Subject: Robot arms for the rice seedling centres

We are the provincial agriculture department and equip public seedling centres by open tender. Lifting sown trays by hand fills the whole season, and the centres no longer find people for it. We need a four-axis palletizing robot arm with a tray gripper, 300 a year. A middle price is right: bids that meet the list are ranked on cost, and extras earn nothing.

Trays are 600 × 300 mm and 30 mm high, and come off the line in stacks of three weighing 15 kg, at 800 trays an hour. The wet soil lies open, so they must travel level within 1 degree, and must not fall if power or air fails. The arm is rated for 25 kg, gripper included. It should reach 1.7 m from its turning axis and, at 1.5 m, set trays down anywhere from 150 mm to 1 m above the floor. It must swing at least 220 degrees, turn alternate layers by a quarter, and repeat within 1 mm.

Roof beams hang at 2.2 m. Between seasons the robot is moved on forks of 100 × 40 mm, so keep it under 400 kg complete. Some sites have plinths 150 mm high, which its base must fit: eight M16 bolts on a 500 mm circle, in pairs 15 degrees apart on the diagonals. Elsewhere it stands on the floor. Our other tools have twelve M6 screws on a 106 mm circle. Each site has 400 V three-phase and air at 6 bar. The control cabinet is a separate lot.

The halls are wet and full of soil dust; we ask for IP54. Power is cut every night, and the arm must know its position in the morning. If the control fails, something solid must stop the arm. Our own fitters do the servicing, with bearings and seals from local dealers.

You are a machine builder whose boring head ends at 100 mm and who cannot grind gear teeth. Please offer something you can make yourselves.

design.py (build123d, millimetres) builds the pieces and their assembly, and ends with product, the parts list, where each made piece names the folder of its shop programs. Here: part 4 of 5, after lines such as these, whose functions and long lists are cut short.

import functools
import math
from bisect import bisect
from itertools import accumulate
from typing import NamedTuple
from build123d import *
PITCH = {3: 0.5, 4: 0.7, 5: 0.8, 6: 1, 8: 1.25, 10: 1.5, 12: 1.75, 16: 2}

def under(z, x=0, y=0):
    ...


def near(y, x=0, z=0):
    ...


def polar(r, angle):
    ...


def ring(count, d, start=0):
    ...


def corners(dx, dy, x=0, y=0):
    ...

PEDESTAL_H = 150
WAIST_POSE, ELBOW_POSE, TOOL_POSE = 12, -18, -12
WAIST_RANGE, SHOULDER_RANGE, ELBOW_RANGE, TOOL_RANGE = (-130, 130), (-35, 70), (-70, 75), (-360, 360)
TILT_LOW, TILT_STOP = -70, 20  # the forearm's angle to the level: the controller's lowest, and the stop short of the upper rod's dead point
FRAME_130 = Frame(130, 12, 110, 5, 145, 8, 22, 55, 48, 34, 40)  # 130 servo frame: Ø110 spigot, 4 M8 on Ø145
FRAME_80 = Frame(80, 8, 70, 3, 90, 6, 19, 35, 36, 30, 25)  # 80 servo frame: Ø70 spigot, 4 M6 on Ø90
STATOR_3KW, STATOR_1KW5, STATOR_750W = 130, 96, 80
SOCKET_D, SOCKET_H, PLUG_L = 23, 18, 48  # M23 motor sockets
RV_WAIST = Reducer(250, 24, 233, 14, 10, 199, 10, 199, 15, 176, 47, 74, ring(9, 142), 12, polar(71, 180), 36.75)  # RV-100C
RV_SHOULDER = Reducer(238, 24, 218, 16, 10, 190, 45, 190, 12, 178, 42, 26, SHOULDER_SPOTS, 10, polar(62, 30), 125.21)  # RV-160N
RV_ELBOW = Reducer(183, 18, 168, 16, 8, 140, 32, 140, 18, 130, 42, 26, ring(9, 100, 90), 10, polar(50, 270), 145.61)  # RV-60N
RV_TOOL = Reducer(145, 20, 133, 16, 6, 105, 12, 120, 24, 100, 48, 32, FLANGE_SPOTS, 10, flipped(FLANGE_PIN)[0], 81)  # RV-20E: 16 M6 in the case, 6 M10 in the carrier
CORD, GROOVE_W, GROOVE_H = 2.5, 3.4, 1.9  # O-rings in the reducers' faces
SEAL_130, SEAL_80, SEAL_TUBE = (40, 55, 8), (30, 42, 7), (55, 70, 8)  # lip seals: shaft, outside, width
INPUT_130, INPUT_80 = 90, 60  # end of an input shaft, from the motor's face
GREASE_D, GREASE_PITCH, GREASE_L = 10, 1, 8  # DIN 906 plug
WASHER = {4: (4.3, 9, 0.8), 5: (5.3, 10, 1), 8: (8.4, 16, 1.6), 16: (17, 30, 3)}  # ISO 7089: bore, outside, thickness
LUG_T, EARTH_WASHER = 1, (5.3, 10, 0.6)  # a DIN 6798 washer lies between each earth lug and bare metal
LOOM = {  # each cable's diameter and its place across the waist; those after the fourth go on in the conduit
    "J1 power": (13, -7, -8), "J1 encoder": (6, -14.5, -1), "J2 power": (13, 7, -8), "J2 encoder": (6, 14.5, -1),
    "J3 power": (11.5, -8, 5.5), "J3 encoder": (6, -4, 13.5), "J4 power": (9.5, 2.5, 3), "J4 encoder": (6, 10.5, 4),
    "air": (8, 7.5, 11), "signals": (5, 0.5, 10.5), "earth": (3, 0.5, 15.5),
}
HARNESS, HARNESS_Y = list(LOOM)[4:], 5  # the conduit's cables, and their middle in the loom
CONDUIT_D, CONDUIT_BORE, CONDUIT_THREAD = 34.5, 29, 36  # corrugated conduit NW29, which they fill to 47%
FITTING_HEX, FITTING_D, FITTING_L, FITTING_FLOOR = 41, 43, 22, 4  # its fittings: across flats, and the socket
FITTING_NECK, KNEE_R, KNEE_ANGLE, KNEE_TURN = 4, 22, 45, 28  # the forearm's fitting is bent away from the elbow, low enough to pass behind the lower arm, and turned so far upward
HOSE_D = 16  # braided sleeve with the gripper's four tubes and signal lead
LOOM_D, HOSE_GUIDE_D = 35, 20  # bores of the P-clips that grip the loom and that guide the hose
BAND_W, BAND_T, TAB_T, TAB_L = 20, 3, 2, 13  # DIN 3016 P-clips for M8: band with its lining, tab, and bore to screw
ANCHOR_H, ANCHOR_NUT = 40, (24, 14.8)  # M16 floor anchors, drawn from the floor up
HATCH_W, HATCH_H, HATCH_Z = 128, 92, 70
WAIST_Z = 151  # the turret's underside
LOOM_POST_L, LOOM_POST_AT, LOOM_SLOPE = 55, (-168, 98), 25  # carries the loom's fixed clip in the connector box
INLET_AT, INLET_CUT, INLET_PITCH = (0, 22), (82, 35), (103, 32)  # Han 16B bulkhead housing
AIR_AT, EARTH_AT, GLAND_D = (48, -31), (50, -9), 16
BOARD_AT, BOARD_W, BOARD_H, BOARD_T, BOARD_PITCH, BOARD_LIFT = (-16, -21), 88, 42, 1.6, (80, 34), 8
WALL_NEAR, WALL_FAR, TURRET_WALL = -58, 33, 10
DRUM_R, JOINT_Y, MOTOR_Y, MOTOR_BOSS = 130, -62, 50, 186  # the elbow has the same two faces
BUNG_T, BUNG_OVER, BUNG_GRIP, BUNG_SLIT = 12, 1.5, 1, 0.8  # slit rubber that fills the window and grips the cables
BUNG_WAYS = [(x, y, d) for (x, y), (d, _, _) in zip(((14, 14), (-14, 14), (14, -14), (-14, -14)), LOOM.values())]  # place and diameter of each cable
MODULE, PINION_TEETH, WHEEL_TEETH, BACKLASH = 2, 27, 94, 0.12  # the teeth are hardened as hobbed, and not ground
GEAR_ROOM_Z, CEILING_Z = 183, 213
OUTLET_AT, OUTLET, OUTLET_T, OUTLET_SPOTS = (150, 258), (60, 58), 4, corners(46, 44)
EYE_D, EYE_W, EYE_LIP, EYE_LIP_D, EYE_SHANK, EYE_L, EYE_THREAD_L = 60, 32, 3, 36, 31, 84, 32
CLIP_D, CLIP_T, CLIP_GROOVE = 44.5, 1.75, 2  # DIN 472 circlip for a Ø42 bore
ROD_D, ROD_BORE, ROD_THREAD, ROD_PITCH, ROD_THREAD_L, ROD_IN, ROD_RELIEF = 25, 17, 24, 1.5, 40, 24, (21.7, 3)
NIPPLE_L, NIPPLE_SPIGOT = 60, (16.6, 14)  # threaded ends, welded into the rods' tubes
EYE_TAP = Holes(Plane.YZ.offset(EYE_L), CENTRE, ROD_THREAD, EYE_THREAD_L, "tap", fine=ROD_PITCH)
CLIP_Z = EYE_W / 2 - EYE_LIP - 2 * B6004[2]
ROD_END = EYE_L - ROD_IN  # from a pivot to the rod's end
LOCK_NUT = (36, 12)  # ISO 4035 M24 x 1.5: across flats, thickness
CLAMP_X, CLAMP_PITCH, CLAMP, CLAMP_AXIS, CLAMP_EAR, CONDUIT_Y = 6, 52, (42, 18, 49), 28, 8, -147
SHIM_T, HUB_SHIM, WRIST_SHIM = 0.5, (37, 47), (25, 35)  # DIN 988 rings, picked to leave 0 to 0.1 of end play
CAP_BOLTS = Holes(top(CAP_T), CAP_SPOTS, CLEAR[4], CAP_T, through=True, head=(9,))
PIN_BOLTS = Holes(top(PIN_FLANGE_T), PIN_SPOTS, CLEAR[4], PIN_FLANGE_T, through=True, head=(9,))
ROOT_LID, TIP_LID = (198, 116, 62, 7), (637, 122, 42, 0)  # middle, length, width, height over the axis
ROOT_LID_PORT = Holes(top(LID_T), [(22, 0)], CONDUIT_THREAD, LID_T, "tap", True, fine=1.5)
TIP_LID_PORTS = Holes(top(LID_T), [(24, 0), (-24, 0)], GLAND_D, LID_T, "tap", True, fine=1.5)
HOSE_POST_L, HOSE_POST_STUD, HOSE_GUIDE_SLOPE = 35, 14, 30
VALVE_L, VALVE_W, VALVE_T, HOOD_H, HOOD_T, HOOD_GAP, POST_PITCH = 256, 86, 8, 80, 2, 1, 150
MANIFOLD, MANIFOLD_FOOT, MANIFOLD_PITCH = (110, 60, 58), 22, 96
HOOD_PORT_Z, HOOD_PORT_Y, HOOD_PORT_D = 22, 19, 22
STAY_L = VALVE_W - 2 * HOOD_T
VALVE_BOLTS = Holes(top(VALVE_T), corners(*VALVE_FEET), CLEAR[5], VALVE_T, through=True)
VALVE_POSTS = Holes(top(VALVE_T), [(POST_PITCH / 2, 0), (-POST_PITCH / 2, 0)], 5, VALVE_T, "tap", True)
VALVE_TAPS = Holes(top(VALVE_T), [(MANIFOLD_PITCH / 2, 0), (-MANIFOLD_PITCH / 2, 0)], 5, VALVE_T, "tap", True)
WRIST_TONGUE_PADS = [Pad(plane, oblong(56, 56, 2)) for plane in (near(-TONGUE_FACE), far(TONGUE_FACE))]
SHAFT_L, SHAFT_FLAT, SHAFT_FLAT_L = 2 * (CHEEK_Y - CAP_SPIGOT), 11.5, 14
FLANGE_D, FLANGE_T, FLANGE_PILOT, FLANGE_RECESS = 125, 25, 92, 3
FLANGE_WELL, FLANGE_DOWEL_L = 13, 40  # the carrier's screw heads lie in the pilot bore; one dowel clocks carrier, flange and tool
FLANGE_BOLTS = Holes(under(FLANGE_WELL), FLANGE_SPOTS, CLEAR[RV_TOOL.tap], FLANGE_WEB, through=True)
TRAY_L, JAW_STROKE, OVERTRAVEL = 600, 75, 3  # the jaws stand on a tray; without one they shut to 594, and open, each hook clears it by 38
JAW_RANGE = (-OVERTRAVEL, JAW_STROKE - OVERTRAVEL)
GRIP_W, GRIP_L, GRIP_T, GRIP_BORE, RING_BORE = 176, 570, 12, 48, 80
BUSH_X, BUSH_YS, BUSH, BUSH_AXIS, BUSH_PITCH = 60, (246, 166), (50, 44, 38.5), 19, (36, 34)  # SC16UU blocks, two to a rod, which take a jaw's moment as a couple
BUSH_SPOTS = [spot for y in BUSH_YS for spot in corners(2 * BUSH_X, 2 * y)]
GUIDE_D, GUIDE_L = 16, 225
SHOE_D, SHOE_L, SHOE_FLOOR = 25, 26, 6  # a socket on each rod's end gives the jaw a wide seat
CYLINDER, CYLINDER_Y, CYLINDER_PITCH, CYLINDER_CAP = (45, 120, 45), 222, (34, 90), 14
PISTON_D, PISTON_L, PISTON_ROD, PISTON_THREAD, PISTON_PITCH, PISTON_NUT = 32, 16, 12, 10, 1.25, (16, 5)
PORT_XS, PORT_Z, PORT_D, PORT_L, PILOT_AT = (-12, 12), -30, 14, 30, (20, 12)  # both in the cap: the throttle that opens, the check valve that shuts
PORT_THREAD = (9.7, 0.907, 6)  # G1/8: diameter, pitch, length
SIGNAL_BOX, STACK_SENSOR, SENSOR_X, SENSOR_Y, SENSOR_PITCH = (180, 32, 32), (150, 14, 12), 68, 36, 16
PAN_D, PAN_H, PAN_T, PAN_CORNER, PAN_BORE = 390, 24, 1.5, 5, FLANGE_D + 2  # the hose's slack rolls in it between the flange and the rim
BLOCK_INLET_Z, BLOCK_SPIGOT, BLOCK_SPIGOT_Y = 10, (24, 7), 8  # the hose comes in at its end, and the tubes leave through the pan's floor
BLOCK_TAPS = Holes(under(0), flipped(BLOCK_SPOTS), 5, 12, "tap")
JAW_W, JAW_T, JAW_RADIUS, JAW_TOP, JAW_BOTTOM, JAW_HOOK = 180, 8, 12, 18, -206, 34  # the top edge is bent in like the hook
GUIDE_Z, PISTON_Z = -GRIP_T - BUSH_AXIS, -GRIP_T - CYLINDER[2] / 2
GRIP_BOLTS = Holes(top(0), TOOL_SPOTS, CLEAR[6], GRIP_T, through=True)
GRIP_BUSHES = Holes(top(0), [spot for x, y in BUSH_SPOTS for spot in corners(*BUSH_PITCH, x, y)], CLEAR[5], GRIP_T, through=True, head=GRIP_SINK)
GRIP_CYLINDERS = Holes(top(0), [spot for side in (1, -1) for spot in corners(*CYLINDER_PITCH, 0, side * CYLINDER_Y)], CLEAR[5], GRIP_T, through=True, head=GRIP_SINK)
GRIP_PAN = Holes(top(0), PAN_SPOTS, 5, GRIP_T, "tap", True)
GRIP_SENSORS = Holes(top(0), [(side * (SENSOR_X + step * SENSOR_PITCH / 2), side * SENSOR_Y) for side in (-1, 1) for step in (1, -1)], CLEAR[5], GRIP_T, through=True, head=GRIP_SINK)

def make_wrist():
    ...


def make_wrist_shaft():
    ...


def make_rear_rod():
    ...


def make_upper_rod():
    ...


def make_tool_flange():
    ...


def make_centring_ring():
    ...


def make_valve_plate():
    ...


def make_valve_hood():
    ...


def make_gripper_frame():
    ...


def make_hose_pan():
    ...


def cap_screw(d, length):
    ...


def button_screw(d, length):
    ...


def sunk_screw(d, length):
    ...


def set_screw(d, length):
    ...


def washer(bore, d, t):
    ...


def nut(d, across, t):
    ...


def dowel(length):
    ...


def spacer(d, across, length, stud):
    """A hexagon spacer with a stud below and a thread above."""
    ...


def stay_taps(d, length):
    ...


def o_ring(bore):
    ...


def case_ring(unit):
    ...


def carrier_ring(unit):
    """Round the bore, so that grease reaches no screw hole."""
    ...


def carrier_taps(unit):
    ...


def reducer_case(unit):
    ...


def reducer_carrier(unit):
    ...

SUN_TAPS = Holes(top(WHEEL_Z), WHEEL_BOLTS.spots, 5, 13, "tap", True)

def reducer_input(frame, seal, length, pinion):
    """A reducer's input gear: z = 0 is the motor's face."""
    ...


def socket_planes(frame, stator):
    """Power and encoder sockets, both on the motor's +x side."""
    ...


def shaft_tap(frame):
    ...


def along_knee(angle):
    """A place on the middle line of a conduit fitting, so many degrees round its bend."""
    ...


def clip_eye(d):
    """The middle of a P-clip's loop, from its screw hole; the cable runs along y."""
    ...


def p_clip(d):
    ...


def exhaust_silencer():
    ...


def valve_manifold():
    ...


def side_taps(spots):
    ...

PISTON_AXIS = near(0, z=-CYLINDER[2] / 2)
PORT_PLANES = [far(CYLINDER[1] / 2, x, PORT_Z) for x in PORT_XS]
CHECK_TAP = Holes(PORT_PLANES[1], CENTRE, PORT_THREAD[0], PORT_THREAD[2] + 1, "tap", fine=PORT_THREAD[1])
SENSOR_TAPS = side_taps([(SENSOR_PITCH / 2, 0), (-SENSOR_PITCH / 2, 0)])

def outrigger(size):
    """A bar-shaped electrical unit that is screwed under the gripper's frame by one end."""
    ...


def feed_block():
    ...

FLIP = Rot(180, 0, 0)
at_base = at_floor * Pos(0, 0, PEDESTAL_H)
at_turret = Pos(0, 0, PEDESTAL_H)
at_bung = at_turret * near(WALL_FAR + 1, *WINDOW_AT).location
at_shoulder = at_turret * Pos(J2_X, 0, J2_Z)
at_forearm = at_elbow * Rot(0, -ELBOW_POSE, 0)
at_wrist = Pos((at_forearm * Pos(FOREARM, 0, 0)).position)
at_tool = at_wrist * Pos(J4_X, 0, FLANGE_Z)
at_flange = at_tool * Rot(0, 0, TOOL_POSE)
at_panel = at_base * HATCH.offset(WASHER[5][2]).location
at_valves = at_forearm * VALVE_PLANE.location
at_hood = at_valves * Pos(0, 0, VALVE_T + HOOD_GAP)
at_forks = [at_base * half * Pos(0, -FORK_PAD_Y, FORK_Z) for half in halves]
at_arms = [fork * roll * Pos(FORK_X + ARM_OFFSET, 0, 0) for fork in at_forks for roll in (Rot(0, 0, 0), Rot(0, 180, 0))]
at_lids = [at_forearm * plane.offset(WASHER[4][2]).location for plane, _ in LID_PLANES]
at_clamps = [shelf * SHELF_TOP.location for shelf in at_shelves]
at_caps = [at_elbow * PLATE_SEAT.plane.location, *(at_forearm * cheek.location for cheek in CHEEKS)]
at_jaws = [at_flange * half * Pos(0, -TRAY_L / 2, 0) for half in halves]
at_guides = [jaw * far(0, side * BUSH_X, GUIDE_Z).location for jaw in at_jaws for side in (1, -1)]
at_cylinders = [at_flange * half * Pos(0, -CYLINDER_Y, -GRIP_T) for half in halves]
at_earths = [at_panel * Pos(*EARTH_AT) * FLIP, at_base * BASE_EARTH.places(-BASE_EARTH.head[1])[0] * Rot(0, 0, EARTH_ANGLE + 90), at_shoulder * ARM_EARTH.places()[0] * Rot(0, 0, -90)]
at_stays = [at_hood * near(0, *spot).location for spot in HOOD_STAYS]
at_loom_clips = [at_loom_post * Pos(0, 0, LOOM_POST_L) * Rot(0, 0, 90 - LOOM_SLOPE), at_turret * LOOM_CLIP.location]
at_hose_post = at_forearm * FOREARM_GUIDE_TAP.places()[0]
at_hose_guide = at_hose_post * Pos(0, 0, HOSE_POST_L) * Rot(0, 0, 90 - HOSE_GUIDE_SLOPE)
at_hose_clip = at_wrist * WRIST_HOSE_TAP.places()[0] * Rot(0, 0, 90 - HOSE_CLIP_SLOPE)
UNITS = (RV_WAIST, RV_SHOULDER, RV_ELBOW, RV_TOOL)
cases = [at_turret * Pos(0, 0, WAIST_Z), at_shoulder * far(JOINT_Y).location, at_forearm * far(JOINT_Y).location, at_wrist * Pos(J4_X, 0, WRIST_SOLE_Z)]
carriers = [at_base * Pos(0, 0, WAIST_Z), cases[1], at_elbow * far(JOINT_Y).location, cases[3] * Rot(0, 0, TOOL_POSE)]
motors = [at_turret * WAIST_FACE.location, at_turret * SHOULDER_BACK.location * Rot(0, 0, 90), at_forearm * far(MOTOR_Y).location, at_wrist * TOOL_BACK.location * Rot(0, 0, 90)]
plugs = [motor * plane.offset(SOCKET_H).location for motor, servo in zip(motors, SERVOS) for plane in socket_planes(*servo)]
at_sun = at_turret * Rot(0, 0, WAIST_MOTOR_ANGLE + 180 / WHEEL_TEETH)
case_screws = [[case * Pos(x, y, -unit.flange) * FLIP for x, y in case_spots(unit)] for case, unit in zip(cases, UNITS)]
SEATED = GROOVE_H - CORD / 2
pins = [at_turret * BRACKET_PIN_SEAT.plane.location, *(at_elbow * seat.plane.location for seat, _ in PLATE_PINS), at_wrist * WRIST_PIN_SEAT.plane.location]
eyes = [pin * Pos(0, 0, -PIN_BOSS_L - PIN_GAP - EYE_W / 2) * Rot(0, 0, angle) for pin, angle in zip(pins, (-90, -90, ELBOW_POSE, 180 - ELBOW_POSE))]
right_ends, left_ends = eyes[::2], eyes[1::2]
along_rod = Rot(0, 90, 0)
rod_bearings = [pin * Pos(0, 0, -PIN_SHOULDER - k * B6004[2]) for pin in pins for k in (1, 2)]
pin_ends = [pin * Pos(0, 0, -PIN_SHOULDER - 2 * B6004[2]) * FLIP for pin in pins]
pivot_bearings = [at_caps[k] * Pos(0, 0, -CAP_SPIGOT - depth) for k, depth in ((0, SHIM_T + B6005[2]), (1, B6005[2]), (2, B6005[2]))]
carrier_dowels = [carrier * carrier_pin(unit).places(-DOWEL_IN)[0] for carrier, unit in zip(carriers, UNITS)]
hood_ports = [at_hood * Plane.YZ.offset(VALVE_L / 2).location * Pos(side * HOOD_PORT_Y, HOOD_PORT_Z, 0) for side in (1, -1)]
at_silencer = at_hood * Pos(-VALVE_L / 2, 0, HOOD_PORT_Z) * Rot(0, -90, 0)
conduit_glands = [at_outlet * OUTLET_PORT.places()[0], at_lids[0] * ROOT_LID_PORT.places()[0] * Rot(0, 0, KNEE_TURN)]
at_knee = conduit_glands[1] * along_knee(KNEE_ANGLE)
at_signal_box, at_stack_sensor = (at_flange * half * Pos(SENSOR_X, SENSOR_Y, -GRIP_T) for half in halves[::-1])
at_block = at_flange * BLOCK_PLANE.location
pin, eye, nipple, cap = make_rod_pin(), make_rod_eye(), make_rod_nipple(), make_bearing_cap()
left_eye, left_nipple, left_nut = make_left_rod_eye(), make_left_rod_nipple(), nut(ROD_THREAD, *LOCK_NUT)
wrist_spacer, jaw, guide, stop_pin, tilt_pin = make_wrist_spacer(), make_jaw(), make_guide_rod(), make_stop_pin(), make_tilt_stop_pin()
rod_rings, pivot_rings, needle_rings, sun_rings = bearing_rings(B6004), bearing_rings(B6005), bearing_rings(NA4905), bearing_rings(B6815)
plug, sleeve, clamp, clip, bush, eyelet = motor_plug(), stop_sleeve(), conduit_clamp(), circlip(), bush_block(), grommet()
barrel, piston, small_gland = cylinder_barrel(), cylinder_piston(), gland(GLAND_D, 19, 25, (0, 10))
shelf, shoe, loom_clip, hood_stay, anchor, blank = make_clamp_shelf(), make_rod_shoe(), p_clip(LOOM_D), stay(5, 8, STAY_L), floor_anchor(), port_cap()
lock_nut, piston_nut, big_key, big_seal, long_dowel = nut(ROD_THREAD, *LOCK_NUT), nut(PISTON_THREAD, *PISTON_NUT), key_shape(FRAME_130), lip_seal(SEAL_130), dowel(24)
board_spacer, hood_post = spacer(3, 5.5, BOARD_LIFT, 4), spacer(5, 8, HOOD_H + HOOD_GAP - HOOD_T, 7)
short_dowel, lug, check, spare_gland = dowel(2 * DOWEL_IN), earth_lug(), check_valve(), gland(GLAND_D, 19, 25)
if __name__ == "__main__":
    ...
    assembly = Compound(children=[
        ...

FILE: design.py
        *[at_cap * place * sunk_screw(4, 16) for at_cap in at_caps for place in CAP_BOLTS.places()],  # Cap screw
        *[place * pin for place in pins],  # Rod pin
        *[at_pin * place * sunk_screw(4, 12) for at_pin in pins for place in PIN_BOLTS.places()],  # Pin screw
        *[place * eye for place in right_ends],  # Rod eye
        *[place * left_eye for place in left_ends],  # Left rod eye
        *[place * rod_rings[0] for place in rod_bearings],  # Rod bearing inner
        *[place * rod_rings[1] for place in rod_bearings],  # Rod bearing outer
        *[place * Pos(0, 0, CLIP_Z - CLIP_T) * clip for place in eyes],  # Circlip
        *[place * washer(8.4, 24, 2) for place in pin_ends],  # Pin washer
        *[place * Pos(0, 0, 2) * button_screw(8, 16) for place in pin_ends],  # Pin end screw
        *[place * Pos(EYE_L, 0, 0) * along_rod * lock_nut for place in right_ends],  # Lock nut
        *[place * Pos(EYE_L, 0, 0) * along_rod * left_nut for place in left_ends],  # Left lock nut
        *[place * Pos(ROD_END, 0, 0) * along_rod * nipple for place in right_ends],  # Rod nipple
        *[place * Pos(ROD_END, 0, 0) * along_rod * left_nipple for place in left_ends],  # Left rod nipple
        eyes[0] * Pos(ROD_END + NIPPLE_L, 0, 0) * along_rod * make_rear_rod(),  # Rear rod-1
        eyes[2] * Pos(ROD_END + NIPPLE_L, 0, 0) * along_rod * make_upper_rod(),  # Upper rod-1
        # wrist
        at_wrist * make_wrist(),  # Wrist-1
        at_wrist * near(0).location * make_wrist_shaft(),  # Wrist shaft-1
        *[at_wrist * pad.plane.location * washer(*WRIST_SHIM, SHIM_T) for pad in WRIST_TONGUE_PADS],  # Wrist shim
        *[at_wrist * pad.plane.offset(SHIM_T).location * wrist_spacer for pad in WRIST_TONGUE_PADS],  # Wrist spacer
        at_wrist * under(-SHAFT_FLAT - 16).location * set_screw(8, 16),  # Shaft screw-1
        cases[3] * reducer_case(RV_TOOL),  # Tool case-1
        carriers[3] * reducer_carrier(RV_TOOL),  # Tool carrier-1
        motors[3] * reducer_input(FRAME_80, SEAL_80, INPUT_80, 16),  # Tool input-1
        cases[3] * Pos(0, 0, -SEATED) * o_ring(case_ring(RV_TOOL)),  # Tool case ring-1
        carriers[3] * Pos(0, 0, SEATED - RV_TOOL.length) * o_ring(carrier_ring(RV_TOOL)),  # Tool carrier ring-1
        *[place * cap_screw(6, 30) for place in case_screws[3]],  # Tool case screw
        at_flange * make_tool_flange(),  # Tool flange-1
        *[at_flange * place * cap_screw(10, 25) for place in FLANGE_BOLTS.places()],  # Flange screw
        carrier_dowels[3] * dowel(FLANGE_DOWEL_L),  # Flange dowel-1
        # valve box
        at_valves * make_valve_plate(),  # Valve plate-1
        *[at_valves * place * cap_screw(5, 16) for place in VALVE_BOLTS.places()],  # Valve plate screw
        at_valves * Pos(0, 0, VALVE_T) * valve_manifold(),  # Valve manifold-1
        *[at_valves * place * cap_screw(5, 30) for place in VALVE_TAPS.places(MANIFOLD_FOOT)],  # Manifold screw
        *[at_valves * place * hood_post for place in VALVE_POSTS.places()],  # Hood post
        at_hood * make_valve_hood(),  # Valve hood-1
        *[at_hood * Pos(x, y, HOOD_H) * button_screw(5, 8) for x, y in VALVE_POSTS.spots],  # Hood screw
        *[place * hood_stay for place in at_stays],  # Hood stay
        *[place * taps.places(HOOD_T)[0] * button_screw(5, 8) for place in at_stays for taps in stay_taps(5, STAY_L)],  # Stay screw
        *[place * eyelet for place in hood_ports],  # Grommet
        at_silencer * exhaust_silencer(),  # Silencer-1
        at_silencer * Pos(0, 0, -HOOD_T - 5) * nut(HOOD_PORT_D, 27, 5),  # Silencer nut-1
        at_hose_post * spacer(8, 13, HOSE_POST_L, HOSE_POST_STUD),  # Hose post-1
        at_hose_guide * p_clip(HOSE_GUIDE_D),  # Hose guide-1
        at_hose_clip * p_clip(HOSE_D),  # Hose clip-1
        # gripper
        at_flange * Pos(0, 0, -FLANGE_RECESS) * make_centring_ring(),  # Centring ring-1
        at_flange * make_gripper_frame(),  # Gripper frame-1
        *[at_flange * place * FLIP * cap_screw(6, 20) for place in GRIP_BOLTS.places(-GRIP_T)],  # Gripper screw
        *[at_flange * Pos(x, y, -GRIP_T) * bush for x, y in BUSH_SPOTS],  # Bush block
        *[place * barrel for place in at_cylinders],  # Cylinder
        *[place * piston for place in at_cylinders],  # Piston
        *[place * PORT_PLANES[1].location * check for place in at_cylinders],  # Check valve
        *[at_flange * place * sunk_screw(5, 20) for holes in (GRIP_BUSHES, GRIP_CYLINDERS, GRIP_SENSORS) for place in holes.places()],  # Frame screw
        at_signal_box * outrigger(SIGNAL_BOX),  # Signal box-1
        at_stack_sensor * outrigger(STACK_SENSOR),  # Stack sensor-1
        at_flange * make_hose_pan(),  # Hose pan-1
        *[at_flange * place * button_screw(5, 12) for place in GRIP_PAN.places(PAN_T)],  # Pan screw
        at_block * feed_block(),  # Feed block-1
        *[at_block * place * button_screw(5, 12) for place in BLOCK_TAPS.places(PAN_T)],  # Block screw
        *[place * jaw for place in at_jaws],  # Jaw
        *[place * shoe for place in at_guides],  # Rod shoe
        *[place * Pos(0, 0, SHOE_FLOOR) * guide for place in at_guides],  # Guide rod
        *[place * Pos(0, 0, -JAW_T) * FLIP * washer(*WASHER[8]) for place in at_guides],  # Jaw washer
        *[place * Pos(0, 0, -JAW_T - WASHER[8][2]) * FLIP * button_screw(8, 30) for place in at_guides],  # Jaw screw
        *[place * Pos(0, 0, SHOE_FLOOR + GUIDE_L) * washer(8.4, 24, 2) for place in at_guides],  # Stroke stop
        *[place * Pos(0, 0, SHOE_FLOOR + GUIDE_L + 2) * button_screw(8, 16) for place in at_guides],  # Stroke screw
        *[place * near(y, z=PISTON_Z).location * piston_nut for place in at_jaws for y in (PISTON_NUT[1], -JAW_T)],  # Piston nut
    ])

    # ============================================================ product
    def one(*names):
        return [f"{name}-1" for name in names]

    def some(name, first, last=None):
        return [f"{name}-{k}" for k in range(first, (last or first) + 1)]

    def point(place, *xyz):
        return [round(v, 3) for v in (place * Pos(*xyz or (0, 0, 0))).position]

    def way(place, *xyz):
        return [round(v, 6) for v in (place * Pos(*xyz or (0, 0, 1))).position - place.position]

    def made(name, material, finish):
        return {name: {"folder": name.lower().replace(" ", "_"), "material": material, "finish": finish}}

    def thread(male, d, pitch, place, z0, z1):
        return {"male": male, "d": d, "pitch": pitch, "from": point(place, 0, 0, z0), "to": point(place, 0, 0, z1)}

    def tapped(*patterns):
        return [thread(False, holes.d, holes.pitch, place, 0, -holes.depth) for holes in patterns for place in holes.places()]

    def left_hand(*threads):
        return [{**each, "left": True} for each in threads]

    def servo(prefix, name, frame, stator, grams):
        sockets = [[thread(True, SOCKET_D, 1, plane.location, SOCKET_H, SOCKET_H - 12)] for plane in socket_planes(frame, stator)]
        return {
            f"{prefix} stator": {"bought": name, "finish": "black paint", "grams": grams[0]},
            f"{prefix} brake": {"bought": name, "finish": "black paint", "grams": grams[1], "threads": sockets[0]},
            f"{prefix} encoder": {"bought": name, "finish": "black plastic", "grams": grams[2], "threads": sockets[1]},
            f"{prefix} rotor": {"bought": name, "finish": "steel", "grams": grams[3], "threads": tapped(shaft_tap(frame))},
        }

    def gearing(prefix, model, unit, grams):
        name = f"cycloidal reducer {model}, ratio {unit.ratio}, with main bearings and output seal"
        drive = {f"{prefix} input": {}} if unit is not RV_WAIST else {f"{prefix} sun": {"threads": tapped(SUN_TAPS)}}
        return {
            f"{prefix} case": {"bought": name, "finish": "white paint" if unit is not RV_WAIST else "steel", "grams": grams[0]},
            f"{prefix} carrier": {"bought": name, "finish": "steel", "grams": grams[1], "threads": tapped(carrier_taps(unit))},
            **{piece: {"bought": name, "finish": "steel", "grams": grams[2], **more} for piece, more in drive.items()},
            f"{prefix} case ring": {"bought": f"ORING {case_ring(unit)}x{CORD}", "material": "rubber NBR"},
            f"{prefix} carrier ring": {"bought": f"ORING {carrier_ring(unit)}x{CORD}", "material": "rubber NBR"},
        }

    def seal(size):
        return {"bought": "radial shaft seal {} x {} x {}".format(*size), "material": "rubber NBR", "finish": "black rubber"}

    def put(copies, direction=None, travel=60):
        return {"put": copies, "from": direction, "travel": travel} if direction else {"put": copies}

    def group(name, *steps):
        return {"group": name, "steps": list(steps)}

    def run(body_name, place, *stations):
        """Points of a cable on one body, each (x, y, z) and the way it heads there."""
        return [[body_name, point(place, *at), way(place, *Vector(heading).normalized())] for at, heading in stations]

    def abreast(body_name, place, offset, *stations):
        """The same for a cable that keeps its place in a bundle; offset leads to it from the bundle's first station."""
        offset, last, points = Vector(offset), Vector(stations[0][1]).normalized(), []
        for at, heading in stations:
            ahead = Vector(heading).normalized()
            offset, last = offset - (last + ahead) * (offset.dot(ahead) / (1 + last.dot(ahead))), ahead
            points += run(body_name, place, (Vector(at) + offset, ahead))
        return points

    def cable(d, *runs, finish="black rubber"):
        return {"d": d, "finish": finish, "through": [station for stations in runs for station in stations]}

    WHITE, DARK, BLACK = "white paint", "dark grey paint", "black paint"
    UP, DOWN, NEAR, FAR, AHEAD, BACK = [0, 0, 1], [0, 0, -1], [0, -1, 0], [0, 1, 0], [1, 0, 0], [-1, 0, 0]
    ORIGIN = Location()

    def at_end(name, k):
        """The eye, nipple or nut at the rods' pivot k: right-handed at 1 and 3, left-handed at 2 and 4."""
        return f"{name}-{(k + 1) // 2}" if k % 2 else f"Left {name.lower()}-{k // 2}"

    def rod_steps(name, first):
        """A rod with its lock nuts and two eyes, each with two bearings and a circlip."""
        steps = []
        for k in (first, first + 1):
            open_side = way(eyes[k - 1], 0, 0, -1)
            bearings = [put([f"Rod bearing inner-{n}", f"Rod bearing outer-{n}"], open_side, 40) for n in (2 * k - 1, 2 * k)]
            steps.append(group(f"eye {k}", put([at_end("Rod eye", k)]), *bearings, put(some("Circlip", k), open_side, 10)))
        pair = (first, first + 1)
        copies = [(at_end(part, k), k) for part in ("Rod nipple", "Lock nut") for k in pair] + [(f"@eye {k}", k) for k in pair]
        ends = [put([copy], way(eyes[k - 1], -1, 0, 0), 50) for copy, k in copies]
        return [*steps, group(name.lower(), put(one(name)), *ends)]

    def pin_steps(k):
        out = way(pins[k - 1])
        return [put(some("Rod pin", k), out, 100), put(some("Pin screw", 3 * k - 2, 3 * k), out, 20)]

    def pin_end_steps(k):
        return [put(some(name, k), way(pin_ends[k - 1]), 25) for name in ("Pin washer", "Pin end screw")]

    def motor_steps(prefix, k, key, out):
        return [put([f"{prefix} {part}-{k}" for part in ("stator", "brake", "encoder", "rotor")]), put([key], out, 10)]

    def fork_steps(k):
        out, ends = way(at_forks[k], 0, -1, 0), some("Fork arm", 2 * k + 1, 2 * k + 2)
        steps = [put(ends, out, 100), put(some("Fork tube", k + 1), out, 80), put(some("Fork bolt", 4 * k + 1, 4 * k + 4), out, 200), put(some("Fork deck", k + 1), UP, 70)]
        steps.append(put(some("Port cap", 4 * k + 1, 4 * k + 4), out, 10))
        return steps + [put(some("Deck screw", 2 * n + 1, 2 * n + 2), way(at_arms[n], 1, 0, 0), 20) for n in (2 * k, 2 * k + 1)]

    def lid_steps(k):
        out, kind, n = way(at_lids[k]), ("Root", "Tip")[k % 2], k // 2 + 1
        glands = [("Conduit bend-1", "Twin gland-1")[n - 1], f"Spare gland-{n}"] if kind == "Root" else some("Cable gland", 2 * n, 2 * n + 1)
        return [put(some(f"{kind} gasket", n), out, 20), put(some("Lid washer", 4 * k + 1, 4 * k + 4), out, 20), put(some(f"{kind} lid", n), out, 20), put(some("Lid screw", 4 * k + 1, 4 * k + 4), out, 20), put(glands, out, 20)]

    def cheek_steps(k, out):
        cap_in = {"put": some("Bearing cap", k + 1), "path": [[0, 12 * out[1], 0], [0, 0, -100]]}
        rings = (some("Wrist shim", k), some("Wrist spacer", k), [f"Pivot bearing inner-{k + 1}", f"Pivot bearing outer-{k + 1}"])
        return [*(put(copies, out, 50) for copies in rings), cap_in, put(some("Cap screw", 3 * k + 1, 3 * k + 3), out, 50)]

    def jaw_steps(k):
        out, pair = way(at_jaws[k], 0, -1, 0), (2 * k + 1, 2 * k + 2)
        inward = [-v for v in out]
        return [
            put(some("Guide rod", *pair), out, 240), put(some("Rod shoe", *pair), out, 30), put(some("Stroke stop", *pair), inward, 10), put(some("Stroke screw", *pair), inward, 20),
            put(some("Piston nut", pair[0]), out, 30), put(some("Jaw", k + 1), out, 60), put(some("Jaw washer", *pair), out, 10), put(some("Jaw screw", *pair), out, 40), put(some("Piston nut", pair[1]), out, 20),
        ]

    def clamp_group(k, place):
        out, pair = way(place), (2 * k - 1, 2 * k)
        return group(f"clamp {k}", put(some("Clamp shelf", k)), put(some("Conduit clamp", k), out, 20), put(some("Clamp screw", *pair), out, 30), put(some("Clamp nut", *pair), way(place, 0, 0, -1), 15))

    def earth_steps(k):
        return [put(some(name, k + 1), way(at_earths[k]), 90 if k else 40) for name in EARTH_STACK]

    def through_clip(body_name, place, d, x=0, z=0, ahead=-1):
        return run(body_name, place * clip_eye(d), *(((x, end * ahead * BAND_W / 2, z), (0, ahead, 0)) for end in (-1, 1)))

    def through_clamp(k, ahead):
        return run("lower arm", at_clamps[k], *(((0, end * ahead * CLAMP[1] / 2, CLAMP_AXIS), (0, ahead, 0)) for end in (-1, 1)))

    def from_inlet(name):
        """A cable starts at the inlet's insert; the air comes in from the floor through its gland."""
        _, x, y = LOOM[name]
        air = (((-620, AIR_Y, 4 - PEDESTAL_H), AHEAD), ((-430, AIR_Y, -50), (0.4, 0, 1)), ((-320, AIR_Y, AIR_Z), AHEAD), ((-262, AIR_Y, AIR_Z), AHEAD), ((-234, -15, 20), (-0.3, 1, -0.3)), ((-230, 22, 60), (0.7, -0.4, 1)))
        return run("base", at_base, *air if name == "air" else [((-250, 1.5 * y, INLET_Z - x), AHEAD)])

    def up_the_waist(name):
        """From the inlet through the fixed clip, under the deck and up the liner to the turning clip."""
        _, x, y = LOOM[name]
        bend = abreast("base", at_base, (0, y, -x), ((-74, 0, 22), AHEAD), ((0, 0, 92), UP))
        return from_inlet(name) + through_clip("base", at_loom_clips[0], LOOM_D, -x, -y) + bend + through_clip("turret", at_loom_clips[1], LOOM_D, x, -y, 1)

    def to_outlet(name):
        _, x, y = LOOM[name]
        arch = (((0, HARNESS_Y, 284), UP), ((56, 6, 349), AHEAD), ((117, 4, 312), (0.4, -0.15, -1)))
        port = [((OUTLET_AT[0], depth, OUTLET_AT[1]), NEAR) for depth in (WALL_NEAR, JOINT_Y - OUTLET_T - FITTING_NECK - FITTING_FLOOR)]
        return abreast("turret", at_turret, (x, y - HARNESS_Y, 0), *arch, *port)

    def across_shoulder():
        """The conduit's loop from the turret's gland through the clamp in the lower arm's foot."""
        start = run("turret", conduit_glands[0] * along_knee(0), ((0, 0, FITTING_FLOOR), UP), ((0, 0, FITTING_L), UP)) + run("turret", at_shoulder, ((-60, -187, -142), (0.2, -1, 0.5)))
        return start + run("lower arm", at_shoulder, ((-9, -251, -75), (0.75, -0.25, 1)), ((20, -248, -4), (0.1, 0.25, 1))) + through_clamp(0, -1)

    def through_bung(k):
        x, y, _ = BUNG_WAYS[k]
        return run("turret", at_bung, ((x, y, BUNG_T), DOWN), ((x, y, 0), DOWN))

    def into_plug(body_name, k):
        return run(body_name, plugs[k], ((0, 0, PLUG_L), DOWN), ((0, 0, 8), DOWN))

    def from_breakout(name):
        """From the conduit's end round the fitting's bend into the forearm."""
        x, y = LOOM[name][1], LOOM[name][2] - HARNESS_Y
        return run("forearm", at_knee, ((x, y, FITTING_FLOOR), DOWN)) + run("forearm", conduit_glands[1], ((x, y, 0), DOWN), ((x, y, -8), DOWN))

    def round_flange(r, angle, z, ahead=1):
        return (*polar(r, angle), z), (*polar(ahead, angle + 90), 0)

    def hose_slack():
        """The hose winds down round the tool flange, turns outward in a loop that rolls as the tool turns, and runs back along the pan's rim."""
        inner, outer, z, at = (FLANGE_D + HOSE_D) / 2 + 0.5, (PAN_D - HOSE_D) / 2 - PAN_T - 0.5, PAN_T + HOSE_D / 2, 280
        wound = [round_flange(inner, angle, height) for angle, height in ((0, 28), (90, 18), (180, z), (at, z))]
        crown = Vector(*polar((inner + outer) / 2, at), z) + Vector(*polar((outer - inner) / 2, at + 90))
        loop = run("wrist", at_tool, ((26, -80, 35), (1, 0.6, -0.2)), *wound, (crown, (*polar(1, at), 0)))
        return loop + run("gripper", at_tool, round_flange(outer, at, z, -1), round_flange(outer, at - 45, z, -1))

    def to_port(k, end):
        """Under the frame into a cylinder's fitting; end: 0 the one that opens, 1 the one that shuts."""
        return run("gripper", at_cylinders[k] * PORT_PLANES[end].location, ((0, 0, PORT_L + 16), DOWN), ((0, 0, PORT_L), DOWN))

    def from_block(k):
        x, y = ring(5, 14, -90)[k]
        return run("gripper", at_block, ((x, y + BLOCK_SPIGOT_Y, -BLOCK_SPIGOT[1]), DOWN))

    def pilot_line(k):
        """From the opening line to the check valve, which it pushes open."""
        y, z = CYLINDER[1] / 2 + PILOT_AT[0], PORT_Z - PILOT_AT[1]
        return run("gripper", at_cylinders[k], ((PORT_XS[0], y, z), DOWN), ((0, y, z - PORT_XS[1]), AHEAD), ((PORT_XS[1], y, z), UP))

    def into_lug(body_name, k):
        return run(body_name, at_earths[k], ((0, -16, EARTH_WASHER[2] + 2.8), FAR), ((0, -8, EARTH_WASHER[2] + 2.8), FAR))

    def to_reeds(k):
        return run("gripper", at_cylinders[k], ((0, CYLINDER[1] / 2, -8), NEAR))

    def along_forearm(z, x_out, side):
        """Inside the forearm from the harness's breakout to a gland in one of the tip lids."""
        out = (0, side, 0)
        return run("forearm", at_forearm, ((ROOT_PORT + 50, 0, z), AHEAD), ((x_out - 42, 0, 0.8 * z), AHEAD), ((x_out, side * 38, 0), out), ((x_out, side * 78, 0), out))

    ROOT_PORT, ROOT_PORT_Z = ROOT_LID[0] + ROOT_LID_PORT.spots[0][0], ROOT_LID[3]
    FRONT_PORT, REAR_PORT = (TIP_LID[0] + x for x, _ in TIP_LID_PORTS.spots)
    AIR_Y, AIR_Z, INLET_Z = -AIR_AT[0], HATCH_Z + AIR_AT[1], HATCH_Z + INLET_AT[1]
    HOOD_FRONT, VALVE_FRONT = VALVE_L / 2, MANIFOLD[0] / 2 - 16
    PANEL_OUT, VALVE_UP = way(at_panel), way(at_valves)
    WAIST_GEARS = WHEEL_TEETH / PINION_TEETH
    AIR_CYLINDER = "double-acting compact pneumatic cylinder 32 x 75, ports in the cap, with throttle and reed switches"
    ROD_END_PARTS = ("Rod nipple", "Rod eye", "Lock nut")
    EARTH_STACK = ("Earth washer", "Earth lug", "Lug washer", "Earth screw")

    product = {
        "name": "Four-axis palletizing robot with tray gripper",
        "yearly": 300,
        "pieces": {
            **made("Pedestal foot", "mild steel S235", DARK), **made("Pedestal leg", "mild steel S235", DARK),
            **made("Pedestal rail", "mild steel S235", DARK), **made("Pedestal top", "mild steel S235", DARK),
            **made("Base", "ductile iron", BLACK), **made("Cable tube", "steel C45", "blackened steel"),
            **made("Fork arm", "mild steel S235", DARK), **made("Fork tube", "mild steel S235", DARK), **made("Fork deck", "mild steel S235", DARK),
            **made("Connector gasket", "rubber NBR", "black rubber"), **made("Connector plate", "mild steel S235", DARK),
            **made("Battery board", "FR4", "green plastic"), **made("Cable bung", "rubber NBR", "black rubber"),
            **made("Turret", "ductile iron", WHITE), **made("Rod bracket", "ductile iron", WHITE),
            **made("Centre wheel", "case-hardening steel 16MnCr5", "steel"), **made("Waist pinion", "case-hardening steel 16MnCr5", "steel"),
            **made("Lower arm", "ductile iron", WHITE), **made("Elbow stub", "steel C45", WHITE), **made("Elbow plate", "ductile iron", WHITE),
            **made("Forearm", "aluminium A356", WHITE), **made("Wrist", "aluminium A356", WHITE),
            **made("Root gasket", "rubber NBR", "black rubber"), **made("Tip gasket", "rubber NBR", "black rubber"),
            **made("Root lid", "mild steel S235", BLACK), **made("Tip lid", "mild steel S235", BLACK), **made("Outlet plate", "mild steel S235", BLACK),
            **made("Bearing cap", "aluminium 6061-T6", WHITE), **made("Rod pin", "alloy steel 42CrMo4", WHITE),
            "Rod eye": {**made("Rod eye", "steel C45", WHITE)["Rod eye"], "threads": tapped(EYE_TAP)},
            "Rod nipple": {**made("Rod nipple", "structural steel S355", WHITE)["Rod nipple"], "threads": [thread(True, ROD_THREAD, ROD_PITCH, ORIGIN, 0, ROD_THREAD_L)]},
            "Left rod eye": {**made("Left rod eye", "steel C45", WHITE)["Left rod eye"], "threads": left_hand(*tapped(EYE_TAP))},
            "Left rod nipple": {**made("Left rod nipple", "structural steel S355", WHITE)["Left rod nipple"], "threads": left_hand(thread(True, ROD_THREAD, ROD_PITCH, ORIGIN, 0, ROD_THREAD_L))},
            **made("Rear rod", "structural steel S355", WHITE), **made("Upper rod", "structural steel S355", WHITE),
            **made("Wrist shaft", "alloy steel 42CrMo4", "blackened steel"), **made("Wrist spacer", "steel C45", "blackened steel"),
            **made("Hub spacer", "steel C45", "blackened steel"), **made("Stop pin", "alloy steel 42CrMo4", "blackened steel"), **made("Tilt stop pin", "alloy steel 42CrMo4", WHITE),
            **made("Tool flange", "steel C45", "blackened steel"), **made("Centring ring", "aluminium 6061-T6", "aluminium"),
            **made("Valve plate", "aluminium 6061-T6", "aluminium"), **made("Valve hood", "steel DC01", BLACK),
            **made("Gripper frame", "aluminium 6061-T6", "aluminium"), **made("Jaw", "aluminium 5052-H32", "aluminium"),
            **made("Guide rod", "hardened shaft steel", "steel"), **made("Rod shoe", "steel C45", "blackened steel"), **made("Hose pan", "aluminium 5052-H32", "aluminium"),
            **made("Tube liner", "acetal (POM)", "black plastic"), **made("Waist stop pin", "structural steel S355", "blackened steel"), **made("Clamp shelf", "mild steel S235", BLACK),
            **servo("Large", "AC servo motor 130 frame, 400 V 3 kW 14.3 N m 3000 rpm, with shaft oil seal, 24 V brake, thermal protector, 17-bit absolute encoder", FRAME_130, STATOR_3KW, (8200, 2600, 400, 3600)),
            **servo("Elbow", "AC servo motor 130 frame, 400 V 1.5 kW 7.2 N m 3000 rpm, 24 V brake, thermal protector, 17-bit absolute encoder", FRAME_130, STATOR_1KW5, (5400, 2200, 400, 2400)),
            **servo("Tool", "AC servo motor 80 frame, 400 V 750 W 2.4 N m 3000 rpm, 24 V brake, thermal protector, 17-bit absolute encoder", FRAME_80, STATOR_750W, (1800, 700, 200, 800)),
            **gearing("Waist", "RV-100C", RV_WAIST, (7000, 12500, 1200)), **gearing("Shoulder", "RV-160N", RV_SHOULDER, (7100, 15000, 500)),
            **gearing("Elbow", "RV-60N", RV_ELBOW, (2900, 6000, 500)), **gearing("Tool", "RV-20E", RV_TOOL, (1900, 2800, 150)),
            **{name: {"bought": what, "finish": "blackened steel"} for name, what in {
                "Base washer": "ISO7089 M16", "Base bolt": "ISO4762 M16x45", "Fork bolt": "ISO7380 M10x80", "Panel screw": "ISO4762 M5x12",
                "Inlet screw": "ISO4762 M4x10", "Earth screw": "ISO4762 M5x8", "Board screw": "ISO4762 M3x6", "Waist case screw": "ISO4762 M10x40",
                "Waist carrier screw": "ISO4762 M12x35", "Wheel screw": "ISO4762 M5x25", "Pinion screw": "ISO4026 M6x6", "Motor screw": "ISO4762 M8x25",
                "Tool motor screw": "ISO4762 M6x20", "Input screw": "ISO4762 M6x50", "Tool input screw": "ISO4762 M6x40",
                "Clamp screw": "ISO4762 M5x20", "Clamp nut": "ISO4032 M5", "Shelf screw": "ISO4762 M5x10", "Bracket screw": "ISO4762 M8x40", "Stub screw": "ISO7380 M10x20", "Pin end screw": "ISO7380 M8x16",
                "Shaft screw": "ISO4026 M8x16", "Tool case screw": "ISO4762 M6x30", "Flange screw": "ISO4762 M10x25", "Gripper screw": "ISO4762 M6x20",
                "Hood screw": "ISO7380 M5x8", "Frame screw": "ISO10642 M5x20", "Block screw": "ISO7380 M5x12", "Outlet screw": "ISO7380 M4x10",
                "Clip screw": "ISO7380 M8x16", "Post screw": "ISO10642 M8x25", "Pan screw": "ISO7380 M5x12",
            }.items()},
            **{name: {"bought": what} for name, what in {
                "Deck screw": "ISO7380 M6x10", "Shoulder case screw": "ISO4762 M10x40", "Shoulder carrier screw": "ISO4762 M10x35", "Elbow case screw": "ISO4762 M8x35",
                "Elbow carrier screw": "ISO4762 M10x45", "Lid screw": "ISO7380 M4x12", "Cap screw": "ISO10642 M4x16", "Pin screw": "ISO10642 M4x12",
                "Valve plate screw": "ISO4762 M5x16", "Manifold screw": "ISO4762 M5x30", "Jaw screw": "ISO7380 M8x30", "Stroke screw": "ISO7380 M8x16",
                "Dowel": "ISO2338 8x24", "Flange dowel": "ISO2338 8x40", "Carrier dowel": "ISO2338 8x16", "Piston nut": "ISO4035 M10x1.25", "Stay screw": "ISO7380 M5x8",
                "Lid washer": "ISO7089 M4", "Panel washer": "ISO7089 M5", "Lug washer": "ISO7089 M5", "Jaw washer": "ISO7089 M8", "Anchor washer": "ISO7089 M16", "Anchor nut": "ISO4032 M16",
            }.items()},
            "Lock nut": {"bought": "ISO4035 M24x1.5", "finish": WHITE},
            "Left lock nut": {"bought": "thin steel nut ISO 8675 M24 x 1.5 LH, left-hand thread", "finish": WHITE, "grams": 62, "threads": left_hand(thread(False, ROD_THREAD, ROD_PITCH, ORIGIN, 0, LOCK_NUT[1]))},
            **{f"Sun bearing {part}": {"bought": "ball bearing 6815, 75 x 95 x 10", "finish": "steel", "grams": grams} for part, grams in (("inner", 55), ("outer", 95))},
            # All twelve bearings of the linkage are of the 2RS kind: a contact seal on each side, and greased for life.
            **{f"{name} bearing {part}": {"bought": f"BEARING {size}", "seals": "2RS"} for name, size in (("Rod", 6004), ("Pivot", 6005)) for part in ("inner", "outer")},
            **{f"Needle bearing {part}": {"bought": "needle roller bearing NA4905 2RS C3, 25 x 42 x 17", "finish": "steel", "grams": grams} for part, grams in (("inner", 29), ("outer", 61))},
            "Tube seal": seal(SEAL_TUBE), "Input seal": seal(SEAL_130), "Tool seal": seal(SEAL_80),
            "Motor key": {"bought": "parallel key DIN 6885 A 6 x 6 x 40", "finish": "steel", "material": "steel C45"},
            "Tool key": {"bought": "parallel key DIN 6885 A 6 x 6 x 25", "finish": "steel", "material": "steel C45"},
            "Circlip": {"bought": "circlip DIN 472 42 x 1.75", "finish": "blackened steel", "material": "spring steel", "flexible": True},
            "Pin washer": {"bought": "large washer ISO 7093, 8.4 x 24 x 2", "finish": "blackened steel", "grams": 6},
            "Stroke stop": {"bought": "large washer ISO 7093, 8.4 x 24 x 2", "finish": "zinc steel", "grams": 6},
            "Stub washer": {"bought": "large washer ISO 7093, 10.5 x 30 x 2.5", "finish": "blackened steel", "grams": 12},
            "Grease plug": {"bought": "screw plug DIN 906 M10 x 1", "finish": "zinc steel", "grams": 4, "threads": [thread(True, GREASE_D, GREASE_PITCH, ORIGIN, 0, -GREASE_L)]},
            "Stop sleeve": {"bought": "polyurethane tube 35 x 50, 90 Shore A, 34 long", "material": "TPU", "finish": "black plastic"},
            "Waist stop sleeve": {"bought": "polyurethane tube 29 x 40, 90 Shore A, 26 long", "material": "TPU", "finish": "black plastic"},
            "Tilt stop sleeve": {"bought": "polyurethane tube 29 x 40, 90 Shore A, natural, 26 long", "material": "TPU", "finish": "white plastic"},
            "Floor anchor": {"bought": "bonded anchor stud M16", "finish": "zinc steel", "material": "bolt steel 23MnB4", "threads": [thread(True, 16, PITCH[16], ORIGIN, 0, ANCHOR_H)]},
            "Port cap": {"bought": "ribbed blanking plug 19", "material": "LDPE", "finish": "dark grey plastic"},
            "Hub shim": {"bought": "shim ring DIN 988, 37 x 47 x 0.5", "finish": "steel", "grams": 2.6},
            "Wrist shim": {"bought": "shim ring DIN 988, 25 x 35 x 0.5", "finish": "steel", "grams": 1.8},
            # The encoders' four plugs are the 12-pole signal version of the same shell
            "Motor plug": {"bought": "keyed circular plug M23, 630 V 28 A", "finish": "nickel", "grams": 90, "threads": [thread(False, SOCKET_D, 1, ORIGIN, -10, 0)]},
            "Inlet housing": {"bought": "modular heavy-duty connector 16B, 400 V, contacts for 40 A, 16 A and signals, housing and latched hood", "finish": "light grey paint", "grams": 380},
            "Inlet hood": {"bought": "modular heavy-duty connector 16B, 400 V, contacts for 40 A, 16 A and signals, housing and latched hood", "finish": "light grey paint", "grams": 420},
            "Earth lug": {"bought": "ring terminal M5, 4 mm2", "finish": "brass", "grams": 1.5},
            "Earth washer": {"bought": "toothed lock washer DIN 6798 A 5.3", "finish": "zinc steel", "grams": 0.3},
            "Board spacer": {"bought": "hexagon spacer M3 x 8, male-female", "finish": "brass", "grams": 2, "threads": [thread(True, 3, PITCH[3], ORIGIN, 0, -4), thread(False, 3, PITCH[3], ORIGIN, BOARD_LIFT, BOARD_LIFT - 6)]},
            "Hood post": {"bought": "hexagon spacer M5 x 79, male-female", "finish": "zinc steel", "grams": 33, "threads": [thread(True, 5, PITCH[5], ORIGIN, 0, -7), thread(False, 5, PITCH[5], Pos(0, 0, HOOD_H + HOOD_GAP - HOOD_T), 0, -10)]},
            "Hood stay": {"bought": "hexagon spacer M5 x 82, female-female", "finish": "zinc steel", "grams": 32, "threads": tapped(*stay_taps(5, STAY_L))},
            "Loom post": {"bought": "hexagon spacer M8 x 55, female-female", "finish": "zinc steel", "grams": 95, "threads": tapped(*stay_taps(8, LOOM_POST_L))},
            "Hose post": {"bought": "hexagon spacer M8 x 35, male-female", "finish": "zinc steel", "grams": 39, "threads": [thread(True, 8, PITCH[8], ORIGIN, 0, -HOSE_POST_STUD), thread(False, 8, PITCH[8], ORIGIN, HOSE_POST_L, HOSE_POST_L - 16)]},
            "Loom clip": {"bought": "rubber-lined P-clip DIN 3016, 35 x 20", "finish": "black rubber", "grams": 38},
            "Hose clip": {"bought": "rubber-lined P-clip DIN 3016, 16 x 20", "finish": "black rubber", "grams": 22},
            "Hose guide": {"bought": "polyamide P-clip 20 x 20", "finish": "black plastic", "grams": 6},
            "Conduit gland": {"bought": "conduit gland NW29, M36 x 1.5, IP67", "finish": "black plastic", "grams": 35, "threads": [thread(True, CONDUIT_THREAD, 1.5, ORIGIN, 0, -8)]},
            "Conduit bend": {"bought": "conduit gland NW29 with a 45 degree bend, swivel thread M36 x 1.5, IP67", "finish": "black plastic", "grams": 55, "threads": [thread(True, CONDUIT_THREAD, 1.5, ORIGIN, 0, -8)]},
            "Twin gland": {"bought": "cable gland M36 x 1.5 with a two-hole seal, IP67", "finish": "black plastic", "grams": 45, "threads": [thread(True, CONDUIT_THREAD, 1.5, ORIGIN, 0, -8)]},
            "Cable gland": {"bought": "GLAND M16", "finish": "nickel"},
            "Spare gland": {"bought": "cable gland M16 x 1.5 with a blanking insert, IP67", "finish": "nickel", "grams": 25, "threads": [thread(True, GLAND_D, 1.5, ORIGIN, 0, -8)]},
            "Conduit clamp": {"bought": "conduit clamp NW29", "finish": "black plastic", "grams": 25},
            "Grommet": {"bought": "grommet 22 x 16", "material": "rubber EPDM", "finish": "black rubber"},
            "Silencer": {"bought": "exhaust silencer M22 x 1.5, bulkhead", "finish": "black plastic", "grams": 25, "threads": [thread(True, HOOD_PORT_D, 1.5, ORIGIN, 0, -10)]},
            "Silencer nut": {"bought": "lock nut M22 x 1.5", "finish": "black plastic", "grams": 3, "threads": [thread(False, HOOD_PORT_D, 1.5, ORIGIN, 0, 5)]},
            "Valve manifold": {"bought": "valve manifold, two bistable 5/2 solenoid valves 24 V 3 W, 8 bar, with pressure switch", "finish": "aluminium", "grams": 620},
            "Bush block": {"bought": "linear bearing block SC16UU", "finish": "aluminium", "grams": 190, "threads": tapped(side_taps(corners(*BUSH_PITCH)))},
            "Cylinder": {"bought": AIR_CYLINDER, "finish": "aluminium", "grams": 350, "threads": tapped(side_taps(corners(*CYLINDER_PITCH)), CHECK_TAP)},
            "Piston": {"bought": AIR_CYLINDER, "finish": "steel", "grams": 130, "threads": [thread(True, PISTON_THREAD, PISTON_PITCH, PISTON_AXIS.offset(TRAY_L / 2 - CYLINDER_Y).location, 16, -8)]},
            "Check valve": {"bought": "pilot-operated check valve G1/8 with throttle, 6 mm push-in, 10 bar", "finish": "nickel", "grams": 28, "threads": [thread(True, *PORT_THREAD[:2], ORIGIN, 0, -PORT_THREAD[2])]},
            "Signal box": {"bought": "sensor junction box 24 V, six M8 ports", "finish": "black plastic", "grams": 160, "threads": tapped(SENSOR_TAPS._replace(depth=12))},
            "Stack sensor": {"bought": "photoelectric area sensor 24 V 1 W", "finish": "aluminium", "grams": 50, "threads": tapped(SENSOR_TAPS._replace(depth=12))},
            "Feed block": {"bought": "multi-coupling for four air tubes and one signal lead, with strain relief", "finish": "black plastic", "grams": 90, "threads": tapped(BLOCK_TAPS)},
        },
        "bodies": {
            "base": one("Base"),
            "turret": [
                *one("Turret", "Cable bung", "Waist case", "Waist case ring", "Sun bearing outer", "Tube seal", "Shoulder case", "Shoulder case ring", "Input seal", "Rod bracket", "Rod pin", "Pin washer", "Pin end screw", "Waist stop pin", "Waist stop sleeve", "Outlet plate", "Conduit gland"),
                "Loom clip-2", "Clip screw-2",
                *some("Waist case screw", 1, 14), *some("Shoulder case screw", 1, 16), *some("Large stator", 1, 2), *some("Large brake", 1, 2), *some("Large encoder", 1, 2), *some("Motor screw", 1, 8),
                *some("Motor plug", 1, 4), *some("Grease plug", 1, 3), *some("Bracket screw", 1, 4), *some("Dowel", 1, 2), *some("Pin screw", 1, 3), *some("Rod bearing inner", 1, 2), *some("Outlet screw", 1, 4),
            ],
            "waist sun": [*one("Waist sun", "Centre wheel", "Sun bearing inner"), *some("Wheel screw", 1, 6)],
            "waist rotor": one("Large rotor", "Motor key", "Waist pinion", "Pinion screw"),
            "shoulder rotor": ["Large rotor-2", "Motor key-2", "Shoulder input-1", "Input screw-1"],
            "lower arm": [
                *one("Lower arm", "Shoulder carrier", "Shoulder carrier ring", "Elbow carrier", "Elbow carrier ring", "Elbow stub", "Hub spacer", "Stub washer", "Stub screw"), "Grease plug-4", "Grease plug-8",
                *some("Clamp shelf", 1, 2), *some("Shelf screw", 1, 4), *some("Clamp nut", 1, 4), *some("Carrier dowel", 2, 3), *(f"{name}-3" for name in EARTH_STACK),
                *some("Shoulder carrier screw", 1, 18), *some("Elbow carrier screw", 1, 9), *some("Conduit clamp", 1, 2), *some("Clamp screw", 1, 4), *some("Stop pin", 1, 2), *some("Stop sleeve", 1, 2), *one("Pivot bearing inner", "Needle bearing inner"),
            ],
            "forearm": [
                *one("Forearm", "Elbow case", "Elbow case ring", "Elbow stator", "Elbow brake", "Elbow encoder", "Valve plate", "Valve manifold", "Valve hood", "Silencer", "Silencer nut", "Hose post", "Hose guide"), "Input seal-2", "Clip screw-3",
                *some("Elbow case screw", 1, 16), *some("Motor screw", 9, 12), *some("Motor plug", 5, 6), "Grease plug-5", *some("Lid screw", 1, 16), *some("Lid washer", 1, 16), "Conduit bend-1", "Twin gland-1", *some("Cable gland", 2, 5),
                *(copy for name in ("Root gasket", "Tip gasket", "Root lid", "Tip lid", "Manifold screw", "Hood post", "Hood screw", "Hood stay", "Grommet", "Spare gland") for copy in some(name, 1, 2)),
                *some("Stay screw", 1, 4), *some("Valve plate screw", 1, 4), *some("Pivot bearing outer", 2, 3), *some("Bearing cap", 2, 3), *some("Cap screw", 4, 9), *some("Tilt stop pin", 1, 2), *some("Tilt stop sleeve", 1, 2),
            ],
            "elbow rotor": ["Elbow rotor-1", "Motor key-3", "Elbow input-1", "Input screw-2"],
            "elbow plate": [
                *one("Elbow plate", "Bearing cap", "Hub shim"), *some("Cap screw", 1, 3), *one("Pivot bearing outer", "Needle bearing outer"), *some("Rod pin", 2, 3), *some("Pin screw", 4, 9),
                *some("Pin washer", 2, 3), *some("Pin end screw", 2, 3), *some("Rod bearing inner", 3, 6),
            ],
            "rear rod": ["Rear rod-1", *(at_end(name, k) for name in ROD_END_PARTS for k in (1, 2)), *some("Circlip", 1, 2), *some("Rod bearing outer", 1, 4)],
            "upper rod": ["Upper rod-1", *(at_end(name, k) for name in ROD_END_PARTS for k in (3, 4)), *some("Circlip", 3, 4), *some("Rod bearing outer", 5, 8)],
            "wrist": [
                *one("Wrist", "Wrist shaft", "Shaft screw", "Tool case", "Tool case ring", "Tool stator", "Tool brake", "Tool encoder", "Tool seal"), "Rod pin-4", "Pin washer-4", "Pin end screw-4",
                *some("Wrist shim", 1, 2), *some("Wrist spacer", 1, 2), *some("Pivot bearing inner", 2, 3), *some("Tool case screw", 1, 16), *some("Tool motor screw", 1, 4), *some("Motor plug", 7, 8), "Grease plug-6",
                *some("Pin screw", 10, 12), *some("Rod bearing inner", 7, 8), "Hose clip-1", "Clip screw-4",
            ],
            "tool rotor": one("Tool rotor", "Tool key", "Tool input", "Tool input screw"),
            "gripper": [
                *one("Tool carrier", "Tool carrier ring", "Tool flange", "Flange dowel", "Centring ring", "Gripper frame", "Signal box", "Stack sensor", "Feed block", "Hose pan"), "Grease plug-9", *some("Pan screw", 1, 4),
                *some("Flange screw", 1, 6), *some("Gripper screw", 1, 12), *some("Bush block", 1, 8), *some("Cylinder", 1, 2), *some("Check valve", 1, 2), *some("Frame screw", 1, 44), *some("Block screw", 1, 2),
            ],
            **{
                side: [f"Jaw-{k}", f"Piston-{k}", *(copy for name in ("Guide rod", "Rod shoe", "Jaw washer", "Jaw screw", "Stroke stop", "Stroke screw", "Piston nut") for copy in some(name, 2 * k - 1, 2 * k))]
                for k, side in ((1, "near jaw"), (2, "far jaw"))
            },
        },
        # Screws and set screws are set in thread locker, but for the earth screws and the connector plate's six, which go in dry; motor flanges lie on flange sealant
        # The sun bearing is tight on the sun alone: its outer ring slides into the turret.
        "joins": [
            # MIG fillet welds
            *[[f"Pedestal leg-{k}", other, "weld"] for k in range(1, 5) for other in (f"Pedestal foot-{k}", "Pedestal top-1")],
            *[[f"Pedestal rail-{k}", f"Pedestal leg-{n}", "weld"] for k, legs in enumerate(((2, 3), (1, 2), (1, 4), (3, 4)), 1) for n in legs],
            # TIG butt welds. Each rod is a turnbuckle: it is turned between its pinned eyes until plate and flange are level, and its two nuts are locked.
            *[[at_end("Rod nipple", k), "Rear rod-1" if k < 3 else "Upper rod-1", "weld"] for k in range(1, 5)],
            *[[a, b, "press"] for a, b in (
                ("Cable tube-1", "Base-1"), ("Cable bung-1", "Turret-1"), ("Sun bearing inner-1", "Waist sun-1"), ("Tube seal-1", "Turret-1"), ("Input seal-1", "Turret-1"),
                ("Input seal-2", "Forearm-1"), ("Tool seal-1", "Wrist-1"), ("Dowel-1", "Turret-1"), ("Dowel-2", "Turret-1"), ("Flange dowel-1", "Tool carrier-1"),
                ("Pivot bearing inner-2", "Wrist shaft-1"), ("Pivot bearing inner-3", "Wrist shaft-1"), ("Stop pin-1", "Lower arm-1"), ("Stop pin-2", "Lower arm-1"),
                ("Waist stop pin-1", "Turret-1"), ("Waist stop sleeve-1", "Waist stop pin-1"), ("Tube liner-1", "Cable tube-1"),
                ("Tilt stop pin-1", "Forearm-1"), ("Tilt stop sleeve-1", "Tilt stop pin-1"), ("Needle bearing outer-1", "Elbow plate-1"),
                ("Tilt stop pin-2", "Forearm-1"), ("Tilt stop sleeve-2", "Tilt stop pin-2"),
                ("Carrier dowel-1", "Waist carrier-1"), ("Carrier dowel-2", "Shoulder carrier-1"), ("Carrier dowel-3", "Elbow carrier-1"),
            )],
            *[[f"Stop sleeve-{k}", f"Stop pin-{k}", "press"] for k in range(1, 3)],
            *[[f"Port cap-{k}", f"Fork tube-{(k + 3) // 4}", "press"] for k in range(1, 9)],
            *[[f"Circlip-{k}", at_end("Rod eye", k), "snap"] for k in range(1, 5)],
        ],
        # The ranges are each axis's own. Stop pins meet cast lugs 2 to 3 degrees beyond those of waist, shoulder and elbow; a pin that has taken a crash at full speed is renewed.
        # The controller also keeps the forearm between 70 degrees below level and 8 above, where this gripper's open jaws pass 13 under it at any angle of the tool.
        # With a shorter tool that limit is 18. At 20, wherever the shoulder stands, the forearm's tilt stop pin meets the elbow plate's lug and keeps the upper rod off its dead point.
        # At 73 below level the forearm's second pin meets the plate's other lug.
        # The controller keeps this gripper's axis 800 or more from the waist's, where its open jaws pass 25 or more from turret and lower arm at any angle of the tool.
        # The gripper's hose is held by the hood's grommet, a guide on the forearm and a clip on the wrist. Its slack lies in the pan, where its loop rolls 260 degrees each way for the tool's 360.
        "joints": [
            {"name": "waist", "type": "hinge", "on": "base", "moves": "turret", "at": point(at_turret, 0, 0, WAIST_Z), "axis": UP, "range": [end - WAIST_POSE for end in WAIST_RANGE]},
            {"name": "shoulder", "type": "hinge", "on": "turret", "moves": "lower arm", "at": point(cases[1]), "axis": FAR, "range": list(SHOULDER_RANGE)},
            {"name": "elbow", "type": "hinge", "on": "lower arm", "moves": "forearm", "at": point(cases[2]), "axis": NEAR, "range": [end - ELBOW_POSE for end in ELBOW_RANGE]},
            {"name": "tool", "type": "hinge", "on": "wrist", "moves": "gripper", "at": point(cases[3]), "axis": UP, "range": [end - TOOL_POSE for end in TOOL_RANGE]},
            {"name": "wrist pivot", "type": "hinge", "on": "forearm", "moves": "wrist", "at": point(at_wrist), "axis": FAR, "range": [TILT_LOW - ELBOW_POSE, TILT_STOP - ELBOW_POSE]},
            {"name": "plate pivot", "type": "hinge", "on": "lower arm", "moves": "elbow plate", "at": point(pivot_bearings[0]), "axis": FAR},
            {"name": "rear rod pivot", "type": "hinge", "on": "turret", "moves": "rear rod", "at": point(eyes[0]), "axis": FAR},
            {"name": "upper rod pivot", "type": "hinge", "on": "elbow plate", "moves": "upper rod", "at": point(eyes[2]), "axis": FAR},
            {"name": "waist sun", "type": "hinge", "on": "turret", "moves": "waist sun", "at": point(at_sun, 0, 0, CEILING_Z), "axis": UP},
            {"name": "waist rotor", "type": "hinge", "on": "turret", "moves": "waist rotor", "at": point(motors[0]), "axis": UP},
            {"name": "shoulder rotor", "type": "hinge", "on": "turret", "moves": "shoulder rotor", "at": point(motors[1]), "axis": FAR},
            {"name": "elbow rotor", "type": "hinge", "on": "forearm", "moves": "elbow rotor", "at": point(motors[2]), "axis": FAR},
            {"name": "tool rotor", "type": "hinge", "on": "wrist", "moves": "tool rotor", "at": point(motors[3]), "axis": UP},
            *[{"name": side, "type": "slide", "on": "gripper", "moves": side, "at": point(place, 0, 0, PISTON_Z), "axis": way(place, 0, -1, 0), "range": list(JAW_RANGE)} for side, place in zip(("near jaw", "far jaw"), at_jaws)],
        ],
        "loops": [{"between": ["rear rod", "elbow plate"], "at": point(eyes[1]), "axis": FAR}, {"between": ["upper rod", "wrist"], "at": point(eyes[3]), "axis": FAR}],
        "stops": [
            {"joint": "wrist pivot", "at": TILT_STOP - ELBOW_POSE, "between": one("Tilt stop sleeve", "Elbow plate")},
            *[{"joint": side, "at": end, "between": [f"Piston-{k}", f"Cylinder-{k}"]} for k, side in ((1, "near jaw"), (2, "far jaw")) for end in JAW_RANGE],
        ],
        "couples": [
            {"follows": "waist sun", "drive": "waist", "ratio": -RV_WAIST.ratio, "between": ["Waist sun-1", "Waist carrier-1"], "unit": True},
            {"follows": "waist rotor", "drive": "waist sun", "ratio": -WAIST_GEARS, "between": ["Waist pinion-1", "Centre wheel-1"]},
            *[{"follows": f"{name} rotor", "drive": name, "ratio": unit.ratio, "between": one(f"{name.title()} input", f"{name.title()} carrier"), "unit": True} for name, unit in zip(("shoulder", "elbow", "tool"), UNITS[1:])],
        ],
